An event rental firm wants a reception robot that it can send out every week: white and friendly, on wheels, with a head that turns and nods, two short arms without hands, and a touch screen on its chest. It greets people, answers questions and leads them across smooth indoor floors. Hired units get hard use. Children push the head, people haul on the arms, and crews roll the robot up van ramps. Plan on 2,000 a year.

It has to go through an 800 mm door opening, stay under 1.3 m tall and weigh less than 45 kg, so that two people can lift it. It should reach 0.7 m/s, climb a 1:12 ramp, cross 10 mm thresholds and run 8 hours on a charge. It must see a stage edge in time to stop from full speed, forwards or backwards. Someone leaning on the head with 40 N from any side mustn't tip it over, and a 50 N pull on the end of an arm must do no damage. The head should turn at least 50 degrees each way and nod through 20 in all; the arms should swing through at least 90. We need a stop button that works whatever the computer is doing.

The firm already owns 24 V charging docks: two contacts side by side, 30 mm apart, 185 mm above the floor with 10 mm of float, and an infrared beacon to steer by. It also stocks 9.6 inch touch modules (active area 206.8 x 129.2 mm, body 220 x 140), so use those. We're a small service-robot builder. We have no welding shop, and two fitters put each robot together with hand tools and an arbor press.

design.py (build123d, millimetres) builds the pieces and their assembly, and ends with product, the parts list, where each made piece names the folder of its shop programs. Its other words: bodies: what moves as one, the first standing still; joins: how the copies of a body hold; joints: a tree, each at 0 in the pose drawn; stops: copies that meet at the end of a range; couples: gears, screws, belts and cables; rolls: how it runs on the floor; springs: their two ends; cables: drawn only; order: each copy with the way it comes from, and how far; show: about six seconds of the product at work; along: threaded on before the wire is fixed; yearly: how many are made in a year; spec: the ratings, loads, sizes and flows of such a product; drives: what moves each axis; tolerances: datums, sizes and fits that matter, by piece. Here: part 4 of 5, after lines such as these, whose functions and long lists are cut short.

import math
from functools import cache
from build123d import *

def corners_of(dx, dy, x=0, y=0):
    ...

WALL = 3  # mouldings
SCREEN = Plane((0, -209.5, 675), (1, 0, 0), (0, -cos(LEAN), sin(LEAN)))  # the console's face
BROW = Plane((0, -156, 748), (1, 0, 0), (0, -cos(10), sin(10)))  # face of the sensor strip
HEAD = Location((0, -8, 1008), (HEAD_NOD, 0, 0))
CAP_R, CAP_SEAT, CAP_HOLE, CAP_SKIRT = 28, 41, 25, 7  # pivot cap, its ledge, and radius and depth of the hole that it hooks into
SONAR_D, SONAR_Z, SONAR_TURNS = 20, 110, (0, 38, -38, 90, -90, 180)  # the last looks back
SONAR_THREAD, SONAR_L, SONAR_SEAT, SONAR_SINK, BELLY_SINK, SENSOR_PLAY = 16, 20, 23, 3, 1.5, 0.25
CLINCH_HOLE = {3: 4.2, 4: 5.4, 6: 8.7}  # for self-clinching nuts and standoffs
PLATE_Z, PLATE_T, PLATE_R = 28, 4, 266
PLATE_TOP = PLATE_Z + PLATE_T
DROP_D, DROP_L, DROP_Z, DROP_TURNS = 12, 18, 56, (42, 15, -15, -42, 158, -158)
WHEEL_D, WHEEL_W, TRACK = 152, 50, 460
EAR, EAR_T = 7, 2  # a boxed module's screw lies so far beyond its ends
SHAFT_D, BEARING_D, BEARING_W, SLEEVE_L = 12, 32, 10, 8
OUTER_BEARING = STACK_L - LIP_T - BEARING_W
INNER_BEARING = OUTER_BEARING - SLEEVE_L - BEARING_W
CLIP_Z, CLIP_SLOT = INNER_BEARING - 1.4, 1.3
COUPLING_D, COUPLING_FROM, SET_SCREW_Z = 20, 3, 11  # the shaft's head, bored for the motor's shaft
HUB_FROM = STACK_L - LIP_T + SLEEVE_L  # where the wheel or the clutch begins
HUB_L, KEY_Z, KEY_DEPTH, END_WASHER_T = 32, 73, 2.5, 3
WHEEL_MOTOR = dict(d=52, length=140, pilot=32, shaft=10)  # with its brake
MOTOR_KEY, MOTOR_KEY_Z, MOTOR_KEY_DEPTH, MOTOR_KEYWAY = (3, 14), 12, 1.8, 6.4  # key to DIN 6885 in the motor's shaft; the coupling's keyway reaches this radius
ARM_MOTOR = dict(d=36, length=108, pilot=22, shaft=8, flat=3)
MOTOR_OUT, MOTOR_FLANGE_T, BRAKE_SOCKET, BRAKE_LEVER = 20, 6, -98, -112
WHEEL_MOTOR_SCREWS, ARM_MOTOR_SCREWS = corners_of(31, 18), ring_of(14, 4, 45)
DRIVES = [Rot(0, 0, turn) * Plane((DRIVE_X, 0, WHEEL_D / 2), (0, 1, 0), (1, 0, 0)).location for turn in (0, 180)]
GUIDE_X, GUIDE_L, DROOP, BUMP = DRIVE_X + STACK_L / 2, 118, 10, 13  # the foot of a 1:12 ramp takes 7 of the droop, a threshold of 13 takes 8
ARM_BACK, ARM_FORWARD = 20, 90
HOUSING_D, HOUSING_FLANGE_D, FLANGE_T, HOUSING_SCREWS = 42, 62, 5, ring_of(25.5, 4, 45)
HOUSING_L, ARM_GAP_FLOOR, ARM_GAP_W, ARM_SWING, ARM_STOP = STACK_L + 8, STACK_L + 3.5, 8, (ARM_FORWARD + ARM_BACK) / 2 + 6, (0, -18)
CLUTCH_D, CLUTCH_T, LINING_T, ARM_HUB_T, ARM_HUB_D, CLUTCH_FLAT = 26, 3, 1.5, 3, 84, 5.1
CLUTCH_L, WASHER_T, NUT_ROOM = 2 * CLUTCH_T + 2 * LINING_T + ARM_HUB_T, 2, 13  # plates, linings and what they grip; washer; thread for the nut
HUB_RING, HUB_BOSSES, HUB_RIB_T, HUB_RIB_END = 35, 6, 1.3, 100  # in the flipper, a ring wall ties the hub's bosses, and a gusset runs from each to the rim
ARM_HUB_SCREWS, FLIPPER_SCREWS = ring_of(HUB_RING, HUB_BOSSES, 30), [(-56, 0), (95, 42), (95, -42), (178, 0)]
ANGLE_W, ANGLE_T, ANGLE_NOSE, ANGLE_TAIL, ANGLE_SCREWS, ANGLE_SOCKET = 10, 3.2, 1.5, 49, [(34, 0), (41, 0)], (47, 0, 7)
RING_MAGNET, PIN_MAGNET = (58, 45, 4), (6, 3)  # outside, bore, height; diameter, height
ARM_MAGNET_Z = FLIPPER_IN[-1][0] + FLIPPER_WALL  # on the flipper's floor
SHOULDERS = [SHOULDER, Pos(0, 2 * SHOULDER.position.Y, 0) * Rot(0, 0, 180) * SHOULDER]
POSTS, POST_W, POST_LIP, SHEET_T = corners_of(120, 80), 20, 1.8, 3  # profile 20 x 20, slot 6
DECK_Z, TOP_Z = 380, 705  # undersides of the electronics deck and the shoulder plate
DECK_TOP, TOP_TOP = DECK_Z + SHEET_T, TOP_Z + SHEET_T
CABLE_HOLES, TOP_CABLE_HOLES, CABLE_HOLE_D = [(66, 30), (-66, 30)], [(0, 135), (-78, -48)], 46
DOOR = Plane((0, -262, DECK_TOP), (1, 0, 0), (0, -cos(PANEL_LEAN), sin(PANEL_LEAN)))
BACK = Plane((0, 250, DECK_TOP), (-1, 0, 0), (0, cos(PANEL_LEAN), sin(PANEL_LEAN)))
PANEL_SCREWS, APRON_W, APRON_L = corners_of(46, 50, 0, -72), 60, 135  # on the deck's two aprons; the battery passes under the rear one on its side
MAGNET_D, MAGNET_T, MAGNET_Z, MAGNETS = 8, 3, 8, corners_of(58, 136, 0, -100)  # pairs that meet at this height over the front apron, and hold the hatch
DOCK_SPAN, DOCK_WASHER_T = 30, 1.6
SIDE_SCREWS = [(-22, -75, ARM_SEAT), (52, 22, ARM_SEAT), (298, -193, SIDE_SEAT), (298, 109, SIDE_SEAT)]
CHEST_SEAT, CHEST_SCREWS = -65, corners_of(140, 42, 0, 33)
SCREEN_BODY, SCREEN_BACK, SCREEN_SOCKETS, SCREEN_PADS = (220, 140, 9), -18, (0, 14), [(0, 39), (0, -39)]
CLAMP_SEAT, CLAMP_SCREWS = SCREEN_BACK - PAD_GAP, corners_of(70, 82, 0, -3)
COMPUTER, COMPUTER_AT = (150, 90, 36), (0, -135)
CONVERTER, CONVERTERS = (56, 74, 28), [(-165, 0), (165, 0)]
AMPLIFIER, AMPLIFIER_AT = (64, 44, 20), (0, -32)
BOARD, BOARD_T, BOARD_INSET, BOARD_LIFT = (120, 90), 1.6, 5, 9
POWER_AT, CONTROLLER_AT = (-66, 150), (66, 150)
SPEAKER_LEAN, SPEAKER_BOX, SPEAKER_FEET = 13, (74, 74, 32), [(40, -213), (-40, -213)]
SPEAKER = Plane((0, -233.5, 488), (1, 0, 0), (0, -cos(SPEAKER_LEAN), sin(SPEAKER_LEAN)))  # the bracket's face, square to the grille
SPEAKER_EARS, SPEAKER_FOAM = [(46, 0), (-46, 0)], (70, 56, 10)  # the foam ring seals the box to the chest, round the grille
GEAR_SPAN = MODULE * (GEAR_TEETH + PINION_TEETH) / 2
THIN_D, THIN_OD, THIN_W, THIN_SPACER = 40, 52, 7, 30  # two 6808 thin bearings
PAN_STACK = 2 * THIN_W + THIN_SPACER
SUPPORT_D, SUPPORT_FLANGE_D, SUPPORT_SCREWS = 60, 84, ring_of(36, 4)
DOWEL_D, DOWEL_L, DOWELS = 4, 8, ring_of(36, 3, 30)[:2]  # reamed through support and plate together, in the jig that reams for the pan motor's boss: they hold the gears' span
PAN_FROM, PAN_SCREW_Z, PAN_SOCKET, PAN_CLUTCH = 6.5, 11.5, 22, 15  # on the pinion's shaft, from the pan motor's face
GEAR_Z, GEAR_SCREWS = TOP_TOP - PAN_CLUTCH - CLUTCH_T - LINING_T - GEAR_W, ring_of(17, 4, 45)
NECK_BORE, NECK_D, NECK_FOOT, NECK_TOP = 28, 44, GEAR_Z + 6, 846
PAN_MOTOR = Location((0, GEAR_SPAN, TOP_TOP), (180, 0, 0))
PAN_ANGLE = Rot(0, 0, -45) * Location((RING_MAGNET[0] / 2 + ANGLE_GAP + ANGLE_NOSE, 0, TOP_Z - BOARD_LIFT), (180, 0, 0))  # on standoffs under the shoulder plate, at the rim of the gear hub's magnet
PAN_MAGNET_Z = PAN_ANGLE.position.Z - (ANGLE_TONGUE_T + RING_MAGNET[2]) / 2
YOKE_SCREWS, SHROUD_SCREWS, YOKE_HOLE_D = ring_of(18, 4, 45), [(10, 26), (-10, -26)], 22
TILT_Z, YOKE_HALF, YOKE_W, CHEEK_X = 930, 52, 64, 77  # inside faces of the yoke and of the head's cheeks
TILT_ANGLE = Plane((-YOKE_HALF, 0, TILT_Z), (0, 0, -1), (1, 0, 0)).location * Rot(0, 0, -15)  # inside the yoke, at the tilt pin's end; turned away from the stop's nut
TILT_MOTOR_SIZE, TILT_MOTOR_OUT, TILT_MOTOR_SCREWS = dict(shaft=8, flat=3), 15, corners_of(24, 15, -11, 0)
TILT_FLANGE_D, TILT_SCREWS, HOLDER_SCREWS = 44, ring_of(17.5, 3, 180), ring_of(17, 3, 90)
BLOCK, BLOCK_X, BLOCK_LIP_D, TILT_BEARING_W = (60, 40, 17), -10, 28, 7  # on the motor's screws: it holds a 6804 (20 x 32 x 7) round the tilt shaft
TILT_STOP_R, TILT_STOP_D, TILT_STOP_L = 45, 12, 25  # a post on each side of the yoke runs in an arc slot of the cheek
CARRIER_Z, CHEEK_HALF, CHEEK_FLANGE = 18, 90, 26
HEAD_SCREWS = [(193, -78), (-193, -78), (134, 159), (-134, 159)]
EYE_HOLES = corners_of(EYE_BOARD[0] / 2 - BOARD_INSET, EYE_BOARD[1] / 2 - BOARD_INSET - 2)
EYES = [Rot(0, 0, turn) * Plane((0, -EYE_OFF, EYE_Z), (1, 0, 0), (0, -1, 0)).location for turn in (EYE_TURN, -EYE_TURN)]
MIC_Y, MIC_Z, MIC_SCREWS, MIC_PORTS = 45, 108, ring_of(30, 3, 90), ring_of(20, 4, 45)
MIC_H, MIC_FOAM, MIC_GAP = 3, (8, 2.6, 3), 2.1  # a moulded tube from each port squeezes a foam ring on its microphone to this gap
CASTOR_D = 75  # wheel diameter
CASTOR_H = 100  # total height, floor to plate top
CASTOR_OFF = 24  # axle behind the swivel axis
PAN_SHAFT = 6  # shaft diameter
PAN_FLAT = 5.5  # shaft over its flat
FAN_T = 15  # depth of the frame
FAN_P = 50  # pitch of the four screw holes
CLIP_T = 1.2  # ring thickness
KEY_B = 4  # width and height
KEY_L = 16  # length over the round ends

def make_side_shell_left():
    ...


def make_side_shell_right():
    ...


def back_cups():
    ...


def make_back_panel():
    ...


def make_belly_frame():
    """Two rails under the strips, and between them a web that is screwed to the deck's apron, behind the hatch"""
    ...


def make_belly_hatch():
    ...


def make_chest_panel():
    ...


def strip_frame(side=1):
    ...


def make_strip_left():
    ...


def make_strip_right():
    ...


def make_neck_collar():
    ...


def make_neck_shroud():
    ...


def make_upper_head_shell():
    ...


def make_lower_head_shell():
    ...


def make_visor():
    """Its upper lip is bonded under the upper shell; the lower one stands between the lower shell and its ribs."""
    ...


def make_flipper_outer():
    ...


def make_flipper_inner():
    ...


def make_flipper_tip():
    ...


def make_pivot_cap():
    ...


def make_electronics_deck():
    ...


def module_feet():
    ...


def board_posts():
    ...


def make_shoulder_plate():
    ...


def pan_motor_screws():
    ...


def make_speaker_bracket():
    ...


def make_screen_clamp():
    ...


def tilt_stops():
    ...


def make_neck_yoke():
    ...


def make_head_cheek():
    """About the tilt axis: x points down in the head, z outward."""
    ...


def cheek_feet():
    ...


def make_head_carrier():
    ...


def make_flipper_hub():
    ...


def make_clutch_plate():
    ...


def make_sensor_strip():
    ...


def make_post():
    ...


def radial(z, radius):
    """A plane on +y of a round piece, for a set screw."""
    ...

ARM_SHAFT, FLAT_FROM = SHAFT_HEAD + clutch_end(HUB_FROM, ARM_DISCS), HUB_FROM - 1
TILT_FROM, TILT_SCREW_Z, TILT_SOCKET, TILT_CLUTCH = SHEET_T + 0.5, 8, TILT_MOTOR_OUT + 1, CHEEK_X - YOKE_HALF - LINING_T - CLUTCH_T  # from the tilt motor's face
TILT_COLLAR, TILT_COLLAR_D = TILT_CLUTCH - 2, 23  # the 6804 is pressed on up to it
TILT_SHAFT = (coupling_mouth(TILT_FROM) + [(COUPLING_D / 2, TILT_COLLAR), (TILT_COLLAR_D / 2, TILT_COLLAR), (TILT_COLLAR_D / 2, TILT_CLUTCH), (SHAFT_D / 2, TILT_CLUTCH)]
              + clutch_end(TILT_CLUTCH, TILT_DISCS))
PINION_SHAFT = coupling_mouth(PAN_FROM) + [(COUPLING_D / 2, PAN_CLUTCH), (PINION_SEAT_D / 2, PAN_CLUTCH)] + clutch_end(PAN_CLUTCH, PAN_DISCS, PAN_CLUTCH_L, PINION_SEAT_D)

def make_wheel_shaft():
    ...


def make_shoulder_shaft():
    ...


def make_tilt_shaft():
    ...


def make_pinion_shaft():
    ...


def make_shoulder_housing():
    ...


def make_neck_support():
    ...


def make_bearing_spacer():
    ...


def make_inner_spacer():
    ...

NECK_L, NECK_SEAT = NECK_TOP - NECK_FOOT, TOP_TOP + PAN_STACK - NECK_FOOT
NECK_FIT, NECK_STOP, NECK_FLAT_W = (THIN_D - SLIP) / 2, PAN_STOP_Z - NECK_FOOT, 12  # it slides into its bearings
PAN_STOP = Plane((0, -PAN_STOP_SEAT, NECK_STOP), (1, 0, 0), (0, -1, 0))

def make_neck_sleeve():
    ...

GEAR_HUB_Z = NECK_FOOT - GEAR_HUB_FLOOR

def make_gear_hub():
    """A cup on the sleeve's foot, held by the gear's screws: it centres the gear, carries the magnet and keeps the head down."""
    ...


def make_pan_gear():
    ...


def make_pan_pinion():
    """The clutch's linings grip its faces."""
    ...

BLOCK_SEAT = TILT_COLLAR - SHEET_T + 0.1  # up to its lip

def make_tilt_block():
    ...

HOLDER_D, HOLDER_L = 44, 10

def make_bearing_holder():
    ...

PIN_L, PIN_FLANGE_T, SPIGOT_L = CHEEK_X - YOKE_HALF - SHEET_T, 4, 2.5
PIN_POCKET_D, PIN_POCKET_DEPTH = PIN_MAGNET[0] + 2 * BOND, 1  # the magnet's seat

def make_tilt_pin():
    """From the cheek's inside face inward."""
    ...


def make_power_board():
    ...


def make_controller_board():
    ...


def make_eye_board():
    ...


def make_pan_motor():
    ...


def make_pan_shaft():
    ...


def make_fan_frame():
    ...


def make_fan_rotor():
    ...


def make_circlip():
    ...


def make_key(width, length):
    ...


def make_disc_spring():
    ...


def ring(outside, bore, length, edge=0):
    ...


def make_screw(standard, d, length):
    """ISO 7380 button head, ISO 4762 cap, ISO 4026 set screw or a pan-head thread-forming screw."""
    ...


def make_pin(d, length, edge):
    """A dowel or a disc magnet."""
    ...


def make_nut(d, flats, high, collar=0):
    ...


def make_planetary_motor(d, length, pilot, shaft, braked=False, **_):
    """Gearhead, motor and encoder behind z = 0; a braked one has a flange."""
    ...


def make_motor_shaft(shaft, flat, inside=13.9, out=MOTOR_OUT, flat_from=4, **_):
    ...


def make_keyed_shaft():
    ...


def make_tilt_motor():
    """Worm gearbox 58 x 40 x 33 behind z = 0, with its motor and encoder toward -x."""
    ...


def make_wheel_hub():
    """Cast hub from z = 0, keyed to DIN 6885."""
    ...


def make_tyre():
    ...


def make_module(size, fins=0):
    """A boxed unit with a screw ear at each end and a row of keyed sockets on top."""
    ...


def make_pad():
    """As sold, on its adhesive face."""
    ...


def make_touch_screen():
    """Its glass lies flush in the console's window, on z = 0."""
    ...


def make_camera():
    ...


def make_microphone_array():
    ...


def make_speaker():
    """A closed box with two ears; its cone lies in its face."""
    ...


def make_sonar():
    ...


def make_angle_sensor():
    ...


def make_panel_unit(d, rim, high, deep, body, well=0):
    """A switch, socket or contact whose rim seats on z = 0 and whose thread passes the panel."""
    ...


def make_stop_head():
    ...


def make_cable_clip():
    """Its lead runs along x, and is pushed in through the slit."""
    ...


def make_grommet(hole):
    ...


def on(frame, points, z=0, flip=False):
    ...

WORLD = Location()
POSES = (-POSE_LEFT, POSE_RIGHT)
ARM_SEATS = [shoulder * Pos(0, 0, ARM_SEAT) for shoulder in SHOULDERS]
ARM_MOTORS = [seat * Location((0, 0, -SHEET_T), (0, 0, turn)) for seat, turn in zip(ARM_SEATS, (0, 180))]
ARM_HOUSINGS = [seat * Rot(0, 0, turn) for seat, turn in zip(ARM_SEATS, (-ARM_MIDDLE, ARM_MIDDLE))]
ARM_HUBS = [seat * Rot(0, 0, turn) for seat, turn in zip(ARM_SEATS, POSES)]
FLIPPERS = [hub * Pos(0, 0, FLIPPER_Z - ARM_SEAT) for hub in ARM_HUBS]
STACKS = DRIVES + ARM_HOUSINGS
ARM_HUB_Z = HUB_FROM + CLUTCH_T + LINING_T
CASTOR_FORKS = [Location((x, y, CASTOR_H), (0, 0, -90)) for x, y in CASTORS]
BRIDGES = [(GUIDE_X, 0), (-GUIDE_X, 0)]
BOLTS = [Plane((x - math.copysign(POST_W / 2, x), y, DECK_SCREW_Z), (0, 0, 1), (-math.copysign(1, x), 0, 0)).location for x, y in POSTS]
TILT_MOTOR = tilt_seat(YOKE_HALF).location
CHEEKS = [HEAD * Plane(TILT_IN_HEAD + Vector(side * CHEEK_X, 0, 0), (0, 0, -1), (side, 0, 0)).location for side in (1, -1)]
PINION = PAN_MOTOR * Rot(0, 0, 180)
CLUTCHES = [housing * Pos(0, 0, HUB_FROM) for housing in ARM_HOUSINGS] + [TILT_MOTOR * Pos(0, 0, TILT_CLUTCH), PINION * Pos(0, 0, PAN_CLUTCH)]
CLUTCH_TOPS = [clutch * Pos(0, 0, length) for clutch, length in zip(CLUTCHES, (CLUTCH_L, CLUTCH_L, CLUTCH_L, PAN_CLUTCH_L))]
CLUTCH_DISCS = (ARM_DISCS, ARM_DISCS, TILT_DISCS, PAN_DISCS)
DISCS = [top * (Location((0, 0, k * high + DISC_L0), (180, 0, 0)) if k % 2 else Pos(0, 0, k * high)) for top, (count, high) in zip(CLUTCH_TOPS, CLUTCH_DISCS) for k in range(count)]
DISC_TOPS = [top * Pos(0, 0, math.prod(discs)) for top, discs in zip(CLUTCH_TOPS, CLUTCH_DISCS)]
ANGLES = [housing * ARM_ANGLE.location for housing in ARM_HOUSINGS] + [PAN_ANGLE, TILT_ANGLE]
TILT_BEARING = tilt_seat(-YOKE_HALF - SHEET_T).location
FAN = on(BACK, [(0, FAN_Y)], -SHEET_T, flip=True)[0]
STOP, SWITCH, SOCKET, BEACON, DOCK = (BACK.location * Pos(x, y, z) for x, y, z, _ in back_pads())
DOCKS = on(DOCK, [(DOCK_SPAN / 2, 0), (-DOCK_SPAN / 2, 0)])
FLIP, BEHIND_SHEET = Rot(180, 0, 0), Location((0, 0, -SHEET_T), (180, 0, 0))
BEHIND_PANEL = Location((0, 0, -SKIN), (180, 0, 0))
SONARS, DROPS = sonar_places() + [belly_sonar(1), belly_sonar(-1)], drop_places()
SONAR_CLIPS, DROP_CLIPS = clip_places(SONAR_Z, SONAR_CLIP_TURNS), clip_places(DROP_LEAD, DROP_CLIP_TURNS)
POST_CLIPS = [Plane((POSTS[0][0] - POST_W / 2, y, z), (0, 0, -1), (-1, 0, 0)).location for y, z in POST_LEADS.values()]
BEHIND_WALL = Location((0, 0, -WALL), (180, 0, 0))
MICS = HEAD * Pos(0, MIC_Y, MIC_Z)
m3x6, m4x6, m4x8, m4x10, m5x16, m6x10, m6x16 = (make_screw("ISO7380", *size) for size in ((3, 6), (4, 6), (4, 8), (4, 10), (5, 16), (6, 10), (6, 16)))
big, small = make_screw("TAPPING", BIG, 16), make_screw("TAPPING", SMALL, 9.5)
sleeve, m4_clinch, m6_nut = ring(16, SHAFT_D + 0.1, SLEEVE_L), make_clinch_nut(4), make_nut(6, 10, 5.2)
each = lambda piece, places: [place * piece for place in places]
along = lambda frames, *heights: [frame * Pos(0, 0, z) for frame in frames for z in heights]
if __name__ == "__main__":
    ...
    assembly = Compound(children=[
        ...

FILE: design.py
        *each(ring(BEARING_D, 18.4, BEARING_W, 0.6), along(STACKS, INNER_BEARING, OUTER_BEARING)),  # Bearing outer ring
        *each(ring(18.4, SHAFT_D, BEARING_W, 0.6), along(STACKS, INNER_BEARING, OUTER_BEARING)),  # Bearing inner ring
        *each(sleeve, along(STACKS, INNER_BEARING + BEARING_W, HUB_FROM - SLEEVE_L)),  # Shaft spacer
        *each(make_circlip(), along(STACKS, CLIP_Z + CLIP_SLOT - CLIP_T)),  # Circlip
        *each(make_wheel_shaft(), DRIVES),  # Wheel shaft
        *each(make_planetary_motor(**WHEEL_MOTOR, braked=True), DRIVES),  # Wheel motor
        *each(make_keyed_shaft(), DRIVES),  # Wheel motor shaft
        *each(make_key(*MOTOR_KEY), [drive * radial(MOTOR_KEY_Z, WHEEL_MOTOR["shaft"] / 2 - MOTOR_KEY_DEPTH).location * Rot(0, 0, 90) for drive in DRIVES]),  # Motor key
        *each(m5x16, [at for drive in DRIVES for at in on(drive, WHEEL_MOTOR_SCREWS, -MOTOR_FLANGE_T, True)]),  # Wheel motor screw, thread lock
        *each(make_screw("ISO4026", 4, 4), [drive * radial(SET_SCREW_Z, WHEEL_MOTOR["shaft"] / 2 - MOTOR_KEY_DEPTH + MOTOR_KEY[0] + 4).location for drive in DRIVES]),  # Wheel set screw, thread lock
        *each(make_key(KEY_B, KEY_L), [drive * radial(KEY_Z, SHAFT_D / 2 - KEY_DEPTH).location * Rot(0, 0, 90) for drive in DRIVES]),  # Wheel key
        *each(make_wheel_hub(), along(DRIVES, HUB_FROM)),  # Wheel hub
        *each(make_tyre(), along(DRIVES, HUB_FROM)),  # Tyre
        *each(ring(17, 6.4, END_WASHER_T), along(DRIVES, HUB_FROM + HUB_L)),  # Wheel washer
        *each(make_screw("ISO7380", 6, 12), along(DRIVES, HUB_FROM + HUB_L + END_WASHER_T)),  # Wheel screw, thread lock
        *each(make_post(), on(WORLD, POSTS, PLATE_TOP)),  # Post
        *each(m5x16, on(WORLD, POSTS, PLATE_Z, True) + on(WORLD, POSTS, TOP_TOP)),  # Post screw, thread lock
        Pos(0, 0, DECK_Z) * make_electronics_deck(),  # Electronics deck-1
        *each(make_screw("ISO7380", 5, 35), along(BOLTS, SHEET_T)),  # Deck screw
        *each(ring(10, 5.3, 1), along([bolt * FLIP for bolt in BOLTS], POST_W)),  # Deck washer
        *each(make_nut(5, 8, 4.7, 1.5), along([bolt * FLIP for bolt in BOLTS], POST_W + 1)),  # Deck nut
        *each(make_grommet(CABLE_HOLE_D), on(WORLD, CABLE_HOLES, DECK_Z) + on(WORLD, TOP_CABLE_HOLES, TOP_Z)),  # Grommet
        Pos(*COMPUTER_AT, DECK_TOP) * make_module(COMPUTER, 15),  # Computer-1
        Pos(*AMPLIFIER_AT, DECK_TOP) * make_module(AMPLIFIER),  # Amplifier-1
        Pos(*CONVERTERS[0], DECK_TOP) * make_module(CONVERTER, 6),  # Joint converter-1
        Pos(*CONVERTERS[1], DECK_TOP) * make_module(CONVERTER, 6),  # Logic converter-1
        *each(m4_clinch, on(WORLD, module_feet() + SPEAKER_FEET, DECK_Z, True)),  # Module nut
        *each(m4x8, on(WORLD, module_feet(), DECK_TOP + EAR_T)),  # Module screw
        *each(ring(CLINCH_HOLE[3], 3, SHEET_T + BOARD_LIFT), on(WORLD, board_posts(), DECK_Z) + [at for eye in EYES for at in on(HEAD * eye, EYE_HOLES, -SHEET_T)]),  # Standoff
        Pos(*POWER_AT, DECK_TOP + BOARD_LIFT) * make_power_board(),  # Power board-1
        Pos(*CONTROLLER_AT, DECK_TOP + BOARD_LIFT) * make_controller_board(),  # Controller board-1
        *each(m3x6, on(WORLD, board_posts(), DECK_TOP + BOARD_LIFT + BOARD_T) + [at for eye in EYES for at in on(HEAD * eye, EYE_HOLES, BOARD_LIFT + BOARD_T)]),  # Board screw
        FAN * make_fan_frame(),  # Fan frame-1
        FAN * make_fan_rotor(),  # Fan rotor-1
        *each(m4_clinch, on(FAN, corners_of(FAN_P / 2, FAN_P / 2), -SHEET_T, True)),  # Fan nut
        *each(make_screw("ISO7380", 4, 20), on(FAN, corners_of(FAN_P / 2, FAN_P / 2), FAN_T)),  # Fan screw
        Pos(0, 0, DECK_TOP) * make_speaker_bracket(),  # Speaker bracket-1
        *each(m4x10, on(WORLD, SPEAKER_FEET, DECK_TOP + SHEET_T)),  # Speaker bracket screw
        *each(m4_clinch, on(SPEAKER, SPEAKER_EARS, -SHEET_T, True)),  # Speaker nut
        SPEAKER.location * make_speaker(),  # Loudspeaker-1
        *each(m4x8, on(SPEAKER, SPEAKER_EARS, EAR_T)),  # Speaker screw
        SPEAKER.location * Pos(0, 0, SPEAKER_BOX[2]) * ring(*SPEAKER_FOAM),  # Speaker gasket-1
        Pos(0, 0, TOP_Z) * make_shoulder_plate(),  # Shoulder plate-1
        *each(make_planetary_motor(**ARM_MOTOR), ARM_MOTORS),  # Shoulder motor
        *each(make_motor_shaft(**ARM_MOTOR), along(ARM_HOUSINGS, -SHEET_T)),  # Shoulder motor shaft
        *each(m3x6, [at for seat in ARM_SEATS for at in on(seat, ARM_MOTOR_SCREWS)]),  # Shoulder motor screw, thread lock
        *each(make_shoulder_housing(), ARM_HOUSINGS),  # Shoulder housing
        *each(m4_clinch, [at for housing in ARM_HOUSINGS for at in on(housing, HOUSING_SCREWS, -SHEET_T, True)]),  # Housing nut
        *each(m4x10, [at for housing in ARM_HOUSINGS for at in on(housing, HOUSING_SCREWS, FLANGE_T)]),  # Housing screw, thread lock
        *each(make_shoulder_shaft(), ARM_HOUSINGS),  # Shoulder shaft
        *each(make_screw("ISO4026", 5, 6), [housing * radial(SET_SCREW_Z, ARM_MOTOR["flat"] + 6).location for housing in ARM_HOUSINGS]),  # Shoulder set screw, thread lock

        *each(make_clutch_plate(), [at for foot, top in zip(CLUTCHES, CLUTCH_TOPS) for at in (foot, top * Pos(0, 0, -CLUTCH_T))]),  # Clutch plate
        *each(ring(CLUTCH_D, SHAFT_D + 0.2, LINING_T), [at for foot, top in zip(CLUTCHES, CLUTCH_TOPS) for at in (foot * Pos(0, 0, CLUTCH_T), top * Pos(0, 0, -CLUTCH_T - LINING_T))]),  # Friction lining
        *each(make_disc_spring(), DISCS),  # Disc spring
        *each(ring(20, 10.5, WASHER_T), DISC_TOPS),  # Clutch washer
        *each(make_nut(10, 16, 8.4, 3), along(DISC_TOPS, WASHER_T)),  # Clutch nut
        *each(make_angle_sensor(), ANGLES),  # Angle sensor
        *each(make_screw("ISO7380", 3, 8), [at for sensor in ANGLES[:3] for at in on(sensor, ANGLE_SCREWS, ANGLE_T)]),  # Angle sensor screw, thread lock
        *each(m3x6, on(TILT_ANGLE, ANGLE_SCREWS, ANGLE_T)),  # Tilt sensor screw, thread lock
        *each(ring(CLINCH_HOLE[3], 3, SHEET_T + BOARD_LIFT), on(PAN_ANGLE, ANGLE_SCREWS, -SHEET_T - BOARD_LIFT)),  # Pan sensor standoff
        *each(ring(*RING_MAGNET, 0.3), along(FLIPPERS, ARM_MAGNET_Z) + along([WORLD], PAN_MAGNET_Z)),  # Ring magnet
        CHEEKS[1] * FLIP * Pos(0, 0, PIN_L - PIN_POCKET_DEPTH) * make_pin(*PIN_MAGNET, 0.2),  # Pin magnet-1
        *each(make_flipper_hub(), along(ARM_HUBS, ARM_HUB_Z)),  # Flipper hub
        *each(make_screw("ISO4762", 5, 6), [at for hub in ARM_HUBS for at in on(hub, [ARM_STOP], ARM_HUB_Z, True)]),  # Shoulder stop screw, thread lock
        *each(big, [at for hub in ARM_HUBS for at in on(hub, ARM_HUB_SCREWS, ARM_HUB_Z + ARM_HUB_T)]),  # Hub screw
        *each(make_flipper_inner(), FLIPPERS),  # Flipper inner
        *each(make_flipper_outer(), FLIPPERS),  # Flipper outer
        *each(small, [at for flipper in FLIPPERS for at in on(flipper, FLIPPER_SCREWS, -1.8, True)]),  # Flipper screw
        *each(make_flipper_tip(), FLIPPERS),  # Flipper tip
        *each(make_pivot_cap(), along(FLIPPERS, CAP_SEAT)),  # Pivot cap
        Pos(0, 0, TOP_TOP) * make_neck_support(),  # Neck support-1
        *each(make_pin(DOWEL_D + 0.01, DOWEL_L, 0.4), on(WORLD, DOWELS, TOP_Z)),  # Support dowel
        *each(m4_clinch, on(WORLD, SUPPORT_SCREWS, TOP_Z, True)),  # Support nut
        *each(m4x10, on(WORLD, SUPPORT_SCREWS, TOP_TOP + FLANGE_T)),  # Support screw, thread lock
        *each(ring(THIN_OD, 46.1, THIN_W, 0.3), along([WORLD], TOP_TOP, TOP_TOP + PAN_STACK - THIN_W)),  # Pan bearing outer ring
        *each(ring(45.9, THIN_D, THIN_W, 0.3), along([WORLD], TOP_TOP, TOP_TOP + PAN_STACK - THIN_W)),  # Pan bearing inner ring
        Pos(0, 0, TOP_TOP + THIN_W) * make_bearing_spacer(),  # Bearing spacer-1
        Pos(0, 0, TOP_TOP + THIN_W) * make_inner_spacer(),  # Inner spacer-1
        PAN_MOTOR * make_pan_motor(),  # Pan motor-1
        PINION * make_pan_shaft(),  # Pan motor shaft-1
        *each(m3x6, on(PAN_MOTOR, pan_motor_screws(), SHEET_T)),  # Pan motor screw, thread lock
        PINION * make_pinion_shaft(),  # Pinion shaft-1
        Pos(0, GEAR_SPAN, GEAR_Z) * make_pan_pinion(),  # Pan pinion-1
        PINION * radial(PAN_SCREW_Z, PAN_FLAT - PAN_SHAFT / 2 + 6).location * make_screw("ISO4026", 4, 6),  # Pinion set screw, thread lock-1
        Pos(0, 0, GEAR_Z) * make_pan_gear(),  # Pan gear-1
        Pos(0, 0, GEAR_HUB_Z) * make_gear_hub(),  # Gear hub-1
        *each(make_screw("ISO4762", 3, 12), on(WORLD, GEAR_SCREWS, GEAR_Z, True)),  # Gear screw, thread lock
        Pos(0, 0, NECK_FOOT) * make_neck_sleeve(),  # Neck sleeve-1
        Pos(0, 0, NECK_FOOT) * PAN_STOP.location * make_screw("ISO4762", 6, 8),  # Pan stop screw, thread lock-1
        Pos(0, 0, NECK_TOP) * make_neck_yoke(),  # Neck yoke-1
        Pos(0, 0, NECK_TOP) * make_grommet(YOKE_HOLE_D),  # Neck grommet-1
        *each(make_screw("ISO4762", 4, 12), on(WORLD, YOKE_SCREWS, NECK_TOP + SHEET_T)),  # Yoke screw, thread lock
        Pos(0, 0, TILT_Z) * make_neck_shroud(),  # Neck shroud-1
        *each(small, on(WORLD, SHROUD_SCREWS, NECK_TOP + SHEET_T)),  # Shroud screw
        TILT_MOTOR * make_tilt_motor(),  # Tilt motor-1
        TILT_MOTOR * make_motor_shaft(**TILT_MOTOR_SIZE, inside=29.9, out=TILT_MOTOR_OUT, flat_from=3),  # Tilt motor shaft-1
        TILT_MOTOR * Pos(0, 0, SHEET_T) * make_tilt_block(),  # Tilt block-1
        *each(make_screw("ISO7380", 4, 25), on(TILT_MOTOR, TILT_MOTOR_SCREWS, SHEET_T + BLOCK[2])),  # Tilt motor screw, thread lock
        TILT_MOTOR * Pos(0, 0, TILT_COLLAR - TILT_BEARING_W) * ring(BEARING_D, 23.8, TILT_BEARING_W, 0.3),  # Block bearing outer ring-1
        TILT_MOTOR * Pos(0, 0, TILT_COLLAR - TILT_BEARING_W) * ring(23.8, COUPLING_D, TILT_BEARING_W, 0.3),  # Block bearing inner ring-1
        TILT_MOTOR * make_tilt_shaft(),  # Tilt shaft-1
        TILT_MOTOR * radial(TILT_SCREW_Z, TILT_MOTOR_SIZE["flat"] + 6).location * make_screw("ISO4026", 5, 6),  # Tilt set screw, thread lock-1
        *each(ring(TILT_STOP_D, 6.4, TILT_STOP_L), tilt_stops()),  # Tilt stop post
        *each(make_screw("ISO4762", 6, 35), along(tilt_stops(), TILT_STOP_L)),  # Tilt stop screw, thread lock
        *each(m6_nut, [stop * BEHIND_SHEET for stop in tilt_stops()]),  # Tilt stop nut
        TILT_BEARING * make_bearing_holder(),  # Bearing holder-1
        *each(make_screw("ISO7380", 4, 16), on(TILT_BEARING, HOLDER_SCREWS, HOLDER_L)),  # Holder screw, thread lock
        TILT_BEARING * ring(22, 12.5, 7, 0.3),  # Tilt bearing outer ring-1
        TILT_BEARING * ring(12.5, 8, 7, 0.3),  # Tilt bearing inner ring-1
        CHEEKS[1] * FLIP * make_tilt_pin(),  # Tilt pin-1
        *each(make_head_cheek(), CHEEKS),  # Head cheek
        *each(m4x8, on(CHEEKS[1], TILT_SCREWS, SHEET_T)),  # Pivot screw, thread lock
        HEAD * Pos(0, 0, CARRIER_Z) * make_head_carrier(),  # Head carrier-1
        *each(m4_clinch, on(HEAD, cheek_feet(), CARRIER_Z - SHEET_T, True)),  # Cheek nut
        *each(m4x10, on(HEAD, cheek_feet(), CARRIER_Z + SHEET_T)),  # Cheek screw, thread lock
        *each(make_eye_board(), along([HEAD * eye for eye in EYES], BOARD_LIFT)),  # Eye board
        HEAD * make_visor(),  # Visor-1
        HEAD * make_lower_head_shell(),  # Lower head shell-1
        HEAD * make_upper_head_shell(),  # Upper head shell-1
        *each(big, on(HEAD, HEAD_SCREWS, CARRIER_Z - 2.5, True)),  # Head screw
        MICS * make_microphone_array(),  # Microphone array-1
        *each(ring(*MIC_FOAM), on(MICS, MIC_PORTS, MIC_H)),  # Microphone gasket
        *each(small, on(MICS, MIC_SCREWS, -BOARD_T, True)),  # Microphone screw
        SHOULDERS[0] * make_side_shell_left(),  # Side shell left-1
        SHOULDERS[1] * make_side_shell_right(),  # Side shell right-1
        *each(big, [shoulder * Location((x, way * y, z - SHEET_T), (180, 0, 0)) for way, shoulder in zip((1, -1), SHOULDERS) for x, y, z in SIDE_SCREWS]),  # Side screw
        *each(make_sonar(), SONARS),  # Ultrasonic sensor
        *each(make_nut(SONAR_THREAD, 19, 2.5), [sonar * (BEHIND_WALL if k < len(SONAR_TURNS) else BEHIND_PANEL) for k, sonar in enumerate(SONARS)]),  # Ultrasonic sensor nut
        *each(make_cable_clip(), POST_CLIPS + SONAR_CLIPS + DROP_CLIPS),  # Cable clip
        DOOR.location * make_belly_frame(),  # Belly frame-1
        *each(m4_clinch, on(DOOR, PANEL_SCREWS, -SHEET_T, True)),  # Frame nut
        *each(ring(12, 4.3, 1), on(DOOR, PANEL_SCREWS, WALL)),  # Frame washer
        *each(m4x10, on(DOOR, PANEL_SCREWS, WALL + 1)),  # Frame screw
        DOOR.location * make_belly_hatch(),  # Belly hatch-1
        *each(make_pin(MAGNET_D, MAGNET_T, 0.2), on(DOOR, MAGNETS, MAGNET_Z - MAGNET_T) + on(DOOR, MAGNETS, MAGNET_Z)),  # Hatch magnet
        SCREEN.location * make_chest_panel(),  # Chest panel-1
        *each(big, on(SCREEN, CHEST_SCREWS, CHEST_SEAT - SHEET_T, True)),  # Chest screw
        SCREEN.location * make_touch_screen(),  # Touch screen-1
        *each(make_pad(), on(SCREEN, SCREEN_PADS, CLAMP_SEAT)),  # Screen pad
        SCREEN.location * Pos(0, 0, CLAMP_SEAT - SHEET_T) * make_screen_clamp(),  # Screen clamp-1
        *each(small, on(SCREEN, CLAMP_SCREWS, CLAMP_SEAT - SHEET_T, True)),  # Clamp screw
        BROW.location * make_sensor_strip(),  # Sensor strip-1
        BROW.location * make_camera(),  # Depth camera-1
        strip_frame(1).location * make_strip_left(),  # Trim strip left-1
        strip_frame(-1).location * make_strip_right(),  # Trim strip right-1
        Location() * make_neck_collar(),  # Neck collar-1
        BACK.location * make_back_panel(),  # Back panel-1
        *each(m4_clinch, [BACK.location * cup * BEHIND_SHEET for cup in back_cups()]),  # Back nut
        *each(m4x10, [BACK.location * cup * Pos(0, 0, WALL) for cup in back_cups()]),  # Back screw
        STOP * make_panel_unit(22, 29.5, 11, 47, 20, well=16),  # Stop button body-1
        STOP * make_stop_head(),  # Stop button head-1
        STOP * BEHIND_PANEL * ring(29, 22, 6),  # Stop button nut-1
        SWITCH * make_panel_unit(19, 22, 2, 36, 17, well=14),  # Main switch-1
        SWITCH * BEHIND_PANEL * make_nut(19, 22, 3),  # Switch nut-1
        SOCKET * make_panel_unit(16, 19, 5, 22, 12, well=13),  # Charge socket-1
        SOCKET * BEHIND_PANEL * make_nut(16, 19, 3),  # Socket nut-1
        BEACON * make_panel_unit(12, 15, 3, 20, 10, well=9),  # Beacon receiver-1
        BEACON * BEHIND_PANEL * make_nut(12, 18, 6),  # Receiver nut-1
        *each(make_panel_unit(6, 20, 2, 16, 5), DOCKS),  # Dock contact
        *each(ring(18, 6.4, DOCK_WASHER_T), [dock * BEHIND_PANEL for dock in DOCKS]),  # Contact washer
        *each(m6_nut, along([dock * BEHIND_PANEL for dock in DOCKS], DOCK_WASHER_T)),  # Contact nut
    ])


# ---------------------------------------------------------------- the product
def made(folder, material, finish):
    return {"folder": folder, "material": material, "finish": finish}


def unit(name, material, finish, grams, threads=None, **more):
    return {"bought": name, "material": material, "finish": finish, "grams": grams, **({"threads": threads} if threads else {}), **more}


def thread(male, d, pitch, points, start, end):
    return [{"male": male, "d": d, "pitch": pitch, "from": [x, y, start], "to": [x, y, end]} for x, y in points]


def stud(skin):
    """The thread ends under the washer: the disc springs ride on the plain shank."""
    return thread(True, 10, 1.5, CENTRE, skin[-1][1] - NUT_ROOM - WASHER_T, skin[-1][1])


def copies(name, last, first=1):
    return [f"{name}-{k}" for k in range(first, last + 1)]


def share(name, k, count=1):
    """The k-th set (from 0) of so many copies."""
    return copies(name, (k + 1) * count, k * count + 1)


def disc_stack(k):
    before = sum(count for count, _ in CLUTCH_DISCS[:k])
    return copies("Disc spring", before + CLUTCH_DISCS[k][0], before + 1)


def xyz(vector):
    return [round(value, 5) for value in Vector(vector)]


def point(frame, x=0, y=0, z=0):
    return xyz(((frame.location if isinstance(frame, Plane) else frame) * Pos(x, y, z)).position)


def way(frame, x=0, y=0, z=1):
    return xyz(Vector(point(frame, x, y, z)) - Vector(point(frame)))


def put(names, direction=None, travel=40):
    return {"put": [names] if isinstance(names, str) else names, **({"from": direction, "travel": travel} if direction else {})}


def group(name, steps, direction=None, travel=40):
    return [{"group": name, "steps": steps}, put("@" + name, direction, travel)]


ABOVE, BELOW, CENTRE = [0, 0, 1], [0, 0, -1], [(0, 0)]
SIDES = ("left", "right")
WHITE, GREY = "#eef1ee plastic", "#6f7673 plastic"
WHEEL_MOTOR_NAME = "brushless planetary gear motor 52 mm, 24 V, 60 W, 30:1, 100 rpm, 4.6 N m, keyed shaft, with encoder and spring-applied brake 24 V 4 W 0.1 N m with hand release"
ARM_MOTOR_NAME = "planetary gear motor 36 mm, 12 V, 12 rpm, 3 N m, with encoder"
TILT_MOTOR_NAME = "self-locking worm gear motor 12 V 10 rpm, 3.5 N m, 58 x 40, with encoder"
PAN_MOTOR_NAME = "gear motor 37 mm, 12 V, 35 rpm, 0.7 N m, encoder"
CASTOR_NAME = "swivel apparatus castor, top plate 60 x 60, 75 x 25 rubber, 60 kg"
WHEEL_NAME = "robot drive wheel 152 x 50, solid rubber tyre on an aluminium hub, bore 12 with keyway"
THIN_NAME = "thin section bearing 40 x 52 x 7, radial, sealed, 3.4 kN"
FAN_NAME = "axial fan 60 x 60 x 15, 12 V, 28 m3/h"
STOP_NAME = "emergency stop button 22 mm, 40 mm head, twist release, 2 NC, slim body"
SCREWS = {
    "ISO7380 M3x6": ["Board screw", "Shoulder motor screw, thread lock", "Pan motor screw, thread lock", "Tilt sensor screw, thread lock"],
    "ISO7380 M3x8": ["Angle sensor screw, thread lock"], "ISO7380 M4x6": ["Driver screw, thread lock"],
    "ISO7380 M4x8": ["Tub screw", "Bracket screw, thread lock", "Strap screw", "Module screw", "Speaker screw", "Pivot screw, thread lock"],
    "ISO7380 M4x10": ["Housing screw, thread lock", "Support screw, thread lock", "Cheek screw, thread lock", "Back screw", "Frame screw", "Speaker bracket screw"],
    "ISO7380 M4x16": ["Holder screw, thread lock"], "ISO7380 M4x20": ["Fan screw"], "ISO7380 M4x25": ["Tilt motor screw, thread lock"], "ISO7380 M5x16": ["Post screw, thread lock", "Wheel motor screw, thread lock"], "ISO7380 M5x35": ["Deck screw"],
    "ISO7380 M6x10": ["Castor screw, thread lock"], "ISO7380 M6x12": ["Wheel screw, thread lock"], "ISO7380 M6x16": ["Guide screw, thread lock"],
    "ISO4762 M3x12": ["Gear screw, thread lock"], "ISO4762 M4x12": ["Yoke screw, thread lock"], "ISO4762 M5x6": ["Shoulder stop screw, thread lock"],
    "ISO4762 M6x8": ["Pan stop screw, thread lock"], "ISO4762 M6x35": ["Tilt stop screw, thread lock"],
    "ISO4026 M4x4": ["Wheel set screw, thread lock"], "ISO4026 M4x6": ["Pinion set screw, thread lock"], "ISO4026 M5x6": ["Shoulder set screw, thread lock", "Tilt set screw, thread lock"],
    "TAPPING 4.2x16": ["Side screw", "Chest screw", "Head screw", "Hub screw"],
    "TAPPING 2.9x9.5": ["Flipper screw", "Shroud screw", "Microphone screw", "Clamp screw"],
    "ISO4032 M6": ["Tilt stop nut", "Contact nut"], "ISO4035 M12x1": ["Receiver nut"], "ISO7040 M5": ["Deck nut"], "ISO7040 M10": ["Clutch nut"],
    "ISO7089 M4": ["Tub washer"], "ISO7089 M5": ["Deck washer"], "ISO7089 M10": ["Clutch washer"], "ISO2338 4x8": ["Support dowel"], "MAGNET 8x3": ["Hatch magnet"],
    "CLINCH M4": ["Module nut", "Fan nut", "Back nut", "Frame nut", "Speaker nut", "Housing nut", "Support nut", "Cheek nut"], "CLINCH M6": ["Castor nut"], "STANDOFF M3x12": ["Standoff", "Pan sensor standoff"],
    "BEARING 6201": ["Bearing outer ring", "Bearing inner ring"], "BEARING 608": ["Tilt bearing outer ring", "Tilt bearing inner ring"], "BEARING 6804": ["Block bearing outer ring", "Block bearing inner ring"],
}
PIECES = {
    "Base tub": made("base_tub", "ABS", GREY),
    "Side shell left": made("side_shell_left", "ABS", WHITE),
    "Side shell right": made("side_shell_right", "ABS", WHITE),
    "Back panel": made("back_panel", "ABS", WHITE),
    "Belly frame": made("belly_frame", "ABS", WHITE),
    "Belly hatch": made("belly_hatch", "ABS", WHITE),
    "Chest panel": made("chest_panel", "ABS", WHITE),
    "Trim strip left": made("strip_left", "ABS", "#a9aeb3 paint"),
    "Trim strip right": made("strip_right", "ABS", "#a9aeb3 paint"),
    "Neck collar": made("neck_collar", "ABS", WHITE),
    "Neck shroud": made("neck_shroud", "ABS", WHITE),
    "Upper head shell": made("upper_head_shell", "ABS", WHITE),
    "Lower head shell": made("lower_head_shell", "ABS", WHITE),
    "Visor": made("visor", "PC", "#0c10d0 plastic"),  # tinted and translucent: the eyes shine through
    "Flipper outer": made("flipper_outer", "ABS", WHITE),
    "Flipper inner": made("flipper_inner", "ABS", WHITE),
    "Flipper tip": made("flipper_tip", "TPU", "#2c3532 plastic"),
    "Pivot cap": made("pivot_cap", "ABS", WHITE),
    "Sensor strip": made("sensor_strip", "acrylic", "#98a29c plastic"),
    "Base plate": made("base_plate", "mild steel S235", "zinc steel"),
    "Castor bracket": made("castor_bracket", "mild steel S235", "zinc steel"),
    "Battery tray": made("battery_tray", "mild steel S235", "zinc steel"),
    "Battery strap": made("battery_strap", "mild steel S235", "zinc steel"),
    "Spring bridge": made("spring_bridge", "mild steel S235", "zinc steel"),
    "Clutch plate": made("clutch_plate", "stainless steel 304", "stainless steel"),
    "Flipper hub": made("flipper_hub", "stainless steel 304", "stainless steel"),
    "Electronics deck": made("electronics_deck", "aluminium 5052-H32", "aluminium"),
    "Shoulder plate": made("shoulder_plate", "aluminium 5052-H32", "aluminium"),
    "Speaker bracket": made("speaker_bracket", "aluminium 5052-H32", "aluminium"),
    "Screen clamp": made("screen_clamp", "aluminium 5052-H32", "aluminium"),
    "Neck yoke": made("neck_yoke", "mild steel S235", "zinc steel"),
    "Head carrier": made("head_carrier", "aluminium 5052-H32", "aluminium"),
    "Head cheek": made("head_cheek", "aluminium 5052-H32", "aluminium"),
    "Post": made("post", "aluminium 6063-T6", "aluminium"),
    "Wheel carrier": made("wheel_carrier", "aluminium 6061-T6", "aluminium"),
    "Guide rod": made("guide_rod", "hardened shaft steel", "ground steel"),
    "Wheel spring": made("wheel_spring", "spring steel", "steel"),
    "Wheel shaft": made("wheel_shaft", "steel C45", "blackened steel"),
    "Shoulder shaft": {**made("shoulder_shaft", "steel C45", "blackened steel"), "threads": stud(ARM_SHAFT)},
    "Shoulder housing": made("shoulder_housing", "aluminium 6061-T6", "aluminium"),
    "Neck support": made("neck_support", "aluminium 6061-T6", "aluminium"),
    "Bearing spacer": made("bearing_spacer", "aluminium 6061-T6", "aluminium"),
    "Inner spacer": made("inner_spacer", "aluminium 6061-T6", "aluminium"),
    "Neck sleeve": made("neck_sleeve", "aluminium 6061-T6", "aluminium"),
    "Pan gear": made("pan_gear", "acetal (POM)", "black plastic"),
    "Gear hub": made("gear_hub", "aluminium 6061-T6", "aluminium"),
    "Pan pinion": made("pan_pinion", "brass C360", "brass"),
    "Pinion shaft": {**made("pinion_shaft", "steel C45", "blackened steel"), "threads": stud(PINION_SHAFT)},
    "Tilt block": made("tilt_block", "aluminium 6061-T6", "aluminium"),
    "Tilt shaft": {**made("tilt_shaft", "steel C45", "blackened steel"), "threads": stud(TILT_SHAFT)},
    "Bearing holder": made("bearing_holder", "aluminium 6061-T6", "aluminium"),
    "Tilt pin": made("tilt_pin", "steel C45", "blackened steel"),
    "Power board": made("power_board", "FR4", "green plastic"),
    "Controller board": made("controller_board", "FR4", "green plastic"),
    "Eye board": made("eye_board", "FR4", "black plastic"),
    **{name: {"bought": size} for size, names in SCREWS.items() for name in names},
    "Castor plate": unit(CASTOR_NAME, "zinc steel", "zinc steel", 88),
    "Castor fork": unit(CASTOR_NAME, "zinc steel", "zinc steel", 120),
    "Castor wheel": unit(CASTOR_NAME, "rubber", "grey", 75),
    "Wheel motor": unit(WHEEL_MOTOR_NAME, "steel", "black paint", 1320),
    "Wheel motor shaft": unit(WHEEL_MOTOR_NAME, "steel", "steel", 20),
    "Wheel hub": unit(WHEEL_NAME, "aluminium", "aluminium", 270),
    "Tyre": unit(WHEEL_NAME, "rubber", "black rubber", 375),
    "Motor key": unit("parallel key DIN6885 A 3 x 3 x 14, steel C45", "steel C45", "bright steel", 0.9),
    "Wheel key": unit("parallel key DIN6885 A 4 x 4 x 16, steel C45", "steel C45", "bright steel", 1.9),
    "Wheel washer": unit("heavy washer DIN7349 M6, 17 x 3, zinc steel", "steel", "zinc steel", 4.6),
    "Shaft spacer": unit("ground spacer ring 12 x 16 x 8, steel", "steel", "steel", 5.4),
    "Circlip": unit("bore circlip DIN 472 32 x 1.2, groove 33.7 x 1.3", "spring steel", "blackened steel", 2.3, flexible=True),
    "Guide bush": unit("linear ball bush 12 x 21 x 57, long, 657 N", "bearing steel", "ground steel", 80),
    "Droop buffer": unit("rubber buffer sleeve 11.5 x 20 x 8", "rubber", "black rubber", 2),
    "Bump buffer": unit("rubber buffer sleeve 11.5 x 20 x 28", "rubber", "black rubber", 7),
    "Frame washer": unit("large or penny washer ISO7093 M4, 12 x 1, zinc steel", "steel", "zinc steel", 0.8),
    "Tilt stop post": unit("aluminium round spacer M6 x 25, plain, outside 12", "aluminium", "aluminium", 5.5),
    "Grommet": unit("open rubber grommet for a 46 mm hole, 3 mm panel", "rubber", "black rubber", 5),
    "Neck grommet": unit("open rubber grommet for a 22 mm hole, 3 mm panel", "rubber", "black rubber", 2),
    "Cable clip": unit("self-adhesive nylon cable clip 12 x 12, for a 3 mm cable", "pa6", "black plastic", 0.35),
    "Battery": unit("lithium-ion battery pack 24 V 25 Ah, with protection board and thermistor", "lithium cells in a sleeve", "blue plastic", 4100),
    **dict.fromkeys(("Battery pad", "Screen pad"), unit("self-adhesive soft foam strip 18 x 6", "foam", "black rubber", 2)),
    "Wheel driver": unit("brushless motor driver 24 V, 5 A continuous, 10 A peak, CAN", "aluminium", "black paint", 160),
    "Joint converter": unit("DC-DC converter 24 V to 12 V, 10 A", "aluminium", "aluminium", 190),
    "Logic converter": unit("DC-DC converter 24 V to 12 V, 5 A", "aluminium", "aluminium", 190),
    "Computer": unit("embedded computer, quad core 1.8 GHz, 12 V 10 W, with its own heat sink", "aluminium", "black paint", 420),
    "Amplifier": unit("amplifier module 12 V, 10 W", "aluminium", "black paint", 60),
    "Fan frame": unit(FAN_NAME, "pbt, glass-filled", "black plastic", 24.4),
    "Fan rotor": unit(FAN_NAME, "pbt, glass-filled", "dark grey plastic", 16.8),
    "Loudspeaker": unit("full-range loudspeaker in a closed box 74 x 74 x 32, 4 ohm, 10 W", "ABS", "black plastic", 130),
    "Speaker gasket": unit("self-adhesive soft foam ring 70 x 56 x 10", "foam", "black rubber", 2),
    "Microphone gasket": unit("self-adhesive soft foam ring 8 x 2.6 x 3", "foam", "black rubber", 0.01),
    "Touch screen": unit("9.6 inch touch screen module 12 V 4 W, active area 206.8 x 129.2, HDMI and USB", "glass", "#4f7686 plastic", 420),
    "Depth camera": unit("depth camera module with light sensor, USB 5 V", "aluminium", "black plastic", 35),
    "Microphone array": unit("four-microphone array module, USB 5 V", "FR4", "black plastic", 18),
    "Ultrasonic sensor": unit("ultrasonic range sensor M16 x 1 with a 20 mm flange, 5 V, 30 mm to 3 m, RS-485", "aluminium", "black plastic", 12, thread(True, SONAR_THREAD, 1, CENTRE, -0.5, -14)),
    "Ultrasonic sensor nut": unit("thin panel nut M16x1, hexagon 19, 2.5 thick, brass", "brass", "nickel", 2.3, thread(False, SONAR_THREAD, 1, CENTRE, 0, 2.5)),
    "Drop sensor": unit("infrared time-of-flight floor sensor M12 x 1 with a 15 mm flange, 5 V, 20 to 400 mm, output high while it sees the floor within 300", "ABS", GREY, 4, thread(True, DROP_D, 1, CENTRE, -0.5, -14)),
    "Drop sensor nut": unit("thin panel nut M12x1, hexagon 14, 2 thick, brass", "brass", "nickel", 1, thread(False, DROP_D, 1, CENTRE, 0, 2)),
    "Angle sensor": unit("absolute Hall angle sensor, on or off axis, 360 degrees, from 30 mT, 5 V, output 0.5 to 4.5 V, with keyed socket", "pa6", "black plastic", 2),
    "Ring magnet": unit("encoder ring magnet 58 x 45 x 4, magnetised across, neodymium N42", "neodymium", "nickel", 31),
    "Pin magnet": unit("encoder disc magnet 6 x 3, magnetised across, neodymium N42", "neodymium", "nickel", 0.64),
    "Beacon receiver": unit("infrared receiver for the dock's beacon, M12 x 1, 5 V, 38 kHz", "pa6", "black plastic", 5, thread(True, 12, 1, CENTRE, -0.5, -14)),
    "Shoulder motor": unit(ARM_MOTOR_NAME, "steel", "zinc steel", 430, thread(False, 3, 0.5, ARM_MOTOR_SCREWS, 0, -6)),
    "Shoulder motor shaft": unit(ARM_MOTOR_NAME, "steel", "steel", 13),
    "Friction lining": unit("friction washer 12 x 26 x 1.5 for torque limiters", "phenolic friction material", "brown plastic", 1.2),
    "Disc spring": unit("disc spring DIN 2093 B, 20 x 10.2 x 0.8, 748 N", "spring steel 51CrV4", "blackened steel", 1.46, flexible=True),
    "Pan bearing outer ring": unit(THIN_NAME, "bearing steel", "steel", 18),
    "Pan bearing inner ring": unit(THIN_NAME, "bearing steel", "steel", 14),
    "Pan motor": unit(PAN_MOTOR_NAME, "steel", "zinc steel", 175, thread(False, 3, 0.5, pan_motor_screws(), 0, -5)),
    "Pan motor shaft": unit(PAN_MOTOR_NAME, "steel", "steel", 7),
    "Tilt motor": unit(TILT_MOTOR_NAME, "zinc alloy", "zinc alloy", 400, thread(False, 4, 0.7, TILT_MOTOR_SCREWS, 0, -6)),
    "Tilt motor shaft": unit(TILT_MOTOR_NAME, "steel", "steel", 18),
    "Stop button body": unit(STOP_NAME, "pa6", "yellow plastic", 40, thread(True, 22, 1.5, CENTRE, -0.5, -14)),
    "Stop button head": unit(STOP_NAME, "pa6", "red plastic", 14),
    "Stop button nut": unit("fixing ring M22 x 1.5", "pa6", "grey plastic", 3, thread(False, 22, 1.5, CENTRE, 0, 6)),
    "Main switch": unit("latching push switch 19 mm, 24 V 5 A", "stainless steel", "stainless steel", 22, thread(True, 19, 1, CENTRE, -0.5, -14)),
    "Switch nut": unit("panel nut M19 x 1", "brass", "nickel", 3, thread(False, 19, 1, CENTRE, 0, 3)),
    "Charge socket": unit("keyed charge socket 16 mm, 2 pins, 7 A", "zinc alloy", "nickel", 12, thread(True, 16, 1, CENTRE, -0.5, -14)),
    "Socket nut": unit("panel nut M16 x 1", "brass", "nickel", 2.5, thread(False, 16, 1, CENTRE, 0, 3)),
    "Dock contact": unit("charging contact stud, 20 mm face, M6, nickel-plated brass", "brass", "nickel", 9, thread(True, 6, 1, CENTRE, -0.5, -14)),
    "Contact washer": unit("large or penny washer ISO7093 M6, 18 x 1.6, zinc steel", "steel", "zinc steel", 2.8),
}


def seat(size, *points):
    return {"general": "ISO 2768-mK", "features": [{"at": list(at), "size": size, "ra": 0.8} for at in points]}


STACK_SEAT = INNER_BEARING + BEARING_W / 2
TOLERANCES = {**dict.fromkeys(("Wheel shaft", "Shoulder shaft"), seat([0, 0.012], (SHAFT_D / 2, 0, STACK_SEAT))), "Tilt pin": seat([0, 0.01], (4, 0, PIN_L - 3)),  # k6, with its lower limit of 0.001 taken as 0
              **dict.fromkeys(("Wheel carrier", "Shoulder housing"), seat("H7", (0, 0, STACK_SEAT))), "Bearing holder": seat("H7", (0, 0, 3)),
              "Tilt shaft": seat([0, 0.015], (COUPLING_D / 2, 0, TILT_COLLAR - 3)), "Tilt block": seat("H7", (0, 0, BLOCK_SEAT - 3)),
              "Neck support": seat("H7", (0, 0, PAN_STACK / 2)), "Neck sleeve": seat("h6", (NECK_FIT, 0, NECK_SEAT / 2)), "together": [["Shoulder plate", "Neck support"]]}

# The guides' lower screws are tightened with the carrier on them, as their jig; the bridge's holes then leave them free
BODIES, JOINTS, STOPS, DRIVE_LIST, JOINS = {"base": []}, [], [], [], []

for k, side in enumerate(SIDES):
    n, carrier, wheel, flipper = k + 1, f"{side} carrier", f"{side} wheel", f"{side} flipper"
    BODIES[carrier] = ([f"{name}-{n}" for name in ("Wheel carrier", "Wheel motor", "Circlip")]
                       + share("Bearing outer ring", k, 2) + share("Wheel motor screw, thread lock", k, 4) + share("Guide bush", k, 2))
    BODIES[wheel] = ([f"{name}-{n}" for name in ("Wheel shaft", "Wheel motor shaft", "Motor key", "Wheel set screw, thread lock", "Wheel key", "Wheel hub", "Tyre", "Wheel washer", "Wheel screw, thread lock")]
                     + share("Bearing inner ring", k, 2) + share("Shaft spacer", k, 2))
    BODIES[flipper] = ([f"{name}-{n}" for name in ("Shoulder shaft", "Shoulder motor shaft", "Shoulder set screw, thread lock", "Clutch washer", "Clutch nut", "Ring magnet",
                                                     "Flipper hub", "Shoulder stop screw, thread lock", "Flipper inner", "Flipper outer", "Flipper tip", "Pivot cap")]
                       + share("Bearing inner ring", k + 2, 2) + share("Shaft spacer", k + 2, 2) + share("Clutch plate", k, 2) + share("Friction lining", k, 2) + disc_stack(k)
                       + share("Hub screw", k, HUB_BOSSES) + share("Flipper screw", k, 4))
    pose = abs(POSES[k])
    JOINTS += [{"name": f"{side} springing", "type": "slide", "on": "base", "moves": carrier, "at": [*BRIDGES[k], WHEEL_D / 2], "axis": ABOVE, "range": [-DROOP, BUMP]},
               {"name": wheel, "type": "hinge", "on": carrier, "moves": wheel, "at": point(DRIVES[k], z=OUTER_BEARING), "axis": [1, 0, 0]},
               {"name": f"{side} shoulder", "type": "hinge", "on": "base", "moves": flipper, "at": point(SHOULDERS[k]), "axis": way(SHOULDERS[k], z=2 * k - 1), "range": [-ARM_BACK - pose, ARM_FORWARD - pose]}]
    STOPS += [{"joint": f"{side} springing", "at": BUMP, "between": [f"Guide bush-{2 * k + 1}", f"Bump buffer-{2 * k + 1}"]},
              {"joint": f"{side} springing", "at": -DROOP, "between": [f"Wheel carrier-{n}", f"Droop buffer-{2 * k + 1}"]}]
    DRIVE_LIST += [{"joint": wheel, "by": [f"Wheel motor-{n}", f"Wheel motor shaft-{n}"], "rated": 4.6, "peak": 9, "speed": 600, "brake": True},
                   {"joint": f"{side} shoulder", "by": [f"Shoulder motor-{n}", f"Shoulder motor shaft-{n}"], "rated": 2.2, "peak": 2.5, "speed": 60}]  # the clutch slips at 2.5 N m
    JOINS += [[f"Flipper tip-{n}", f"Flipper outer-{n}", "glue"], [f"Pivot cap-{n}", f"Flipper outer-{n}", "snap"],
              [f"Circlip-{n}", f"Wheel carrier-{n}", "snap"], [f"Circlip-{n + 2}", f"Shoulder housing-{n}", "snap"], [f"Battery pad-{n}", f"Battery strap-{n}", "glue"], [f"Screen pad-{n}", "Screen clamp-1", "glue"],
              [f"Grommet-{n}", "Electronics deck-1", "snap"], [f"Grommet-{n + 2}", "Shoulder plate-1", "snap"],
              [f"Trim strip {side}-1", "Chest panel-1", "glue"], [f"Trim strip {side}-1", "Belly frame-1", "glue"], [f"Ring magnet-{n}", f"Flipper inner-{n}", "glue"]]
    JOINS += [[bush, f"Wheel carrier-{n}", "glue"] for bush in share("Guide bush", k, 2)]  # retaining compound
for k, fork in enumerate(CASTOR_FORKS):
    n = k + 1
    BODIES[f"castor fork {n}"], BODIES[f"castor wheel {n}"] = [f"Castor fork-{n}"], [f"Castor wheel-{n}"]
    JOINTS += [{"name": f"castor swivel {n}", "type": "hinge", "on": "base", "moves": f"castor fork {n}", "at": point(fork), "axis": ABOVE},
               {"name": f"castor roll {n}", "type": "hinge", "on": f"castor fork {n}", "moves": f"castor wheel {n}", "at": point(fork, -CASTOR_OFF, 0, CASTOR_D / 2 - CASTOR_H), "axis": [1, 0, 0]}]
BODIES["neck"] = (["Neck sleeve-1", "Inner spacer-1", "Pan gear-1", "Gear hub-1", "Pan stop screw, thread lock-1", "Neck yoke-1", "Neck grommet-1", "Neck shroud-1", "Tilt motor-1", "Bearing holder-1", "Tilt bearing outer ring-1",
                   "Tilt block-1", "Block bearing outer ring-1", "Ring magnet-3", "Angle sensor-4"] + copies("Tilt sensor screw, thread lock", 2)
                  + copies("Pan bearing inner ring", 2) + copies("Gear screw, thread lock", 4) + copies("Yoke screw, thread lock", 4) + copies("Shroud screw", 2) + copies("Tilt motor screw, thread lock", 4)
                  + copies("Holder screw, thread lock", 3) + copies("Tilt stop post", 2) + copies("Tilt stop screw, thread lock", 2) + copies("Tilt stop nut", 2))
BODIES["pinion"] = (["Pan pinion-1", "Pinion shaft-1", "Pan motor shaft-1", "Pinion set screw, thread lock-1", "Clutch washer-4", "Clutch nut-4"] + disc_stack(3)
                    + share("Clutch plate", 3, 2) + share("Friction lining", 3, 2))
BODIES["head"] = (["Head carrier-1", "Tilt motor shaft-1", "Tilt shaft-1", "Tilt set screw, thread lock-1", "Clutch washer-3", "Clutch nut-3", "Tilt pin-1", "Pin magnet-1", "Tilt bearing inner ring-1",
                   "Block bearing inner ring-1", "Visor-1", "Lower head shell-1", "Upper head shell-1", "Microphone array-1"] + copies("Microphone gasket", 4) + disc_stack(2)
                  + share("Clutch plate", 2, 2) + share("Friction lining", 2, 2) + copies("Head cheek", 2) + copies("Cheek nut", 6) + copies("Cheek screw, thread lock", 6) + copies("Pivot screw, thread lock", 3)
                  + copies("Eye board", 2) + copies("Standoff", 20, 13) + copies("Board screw", 20, 13) + copies("Head screw", 4) + copies("Microphone screw", 3))
BODIES["stop button"] = ["Stop button head-1"]
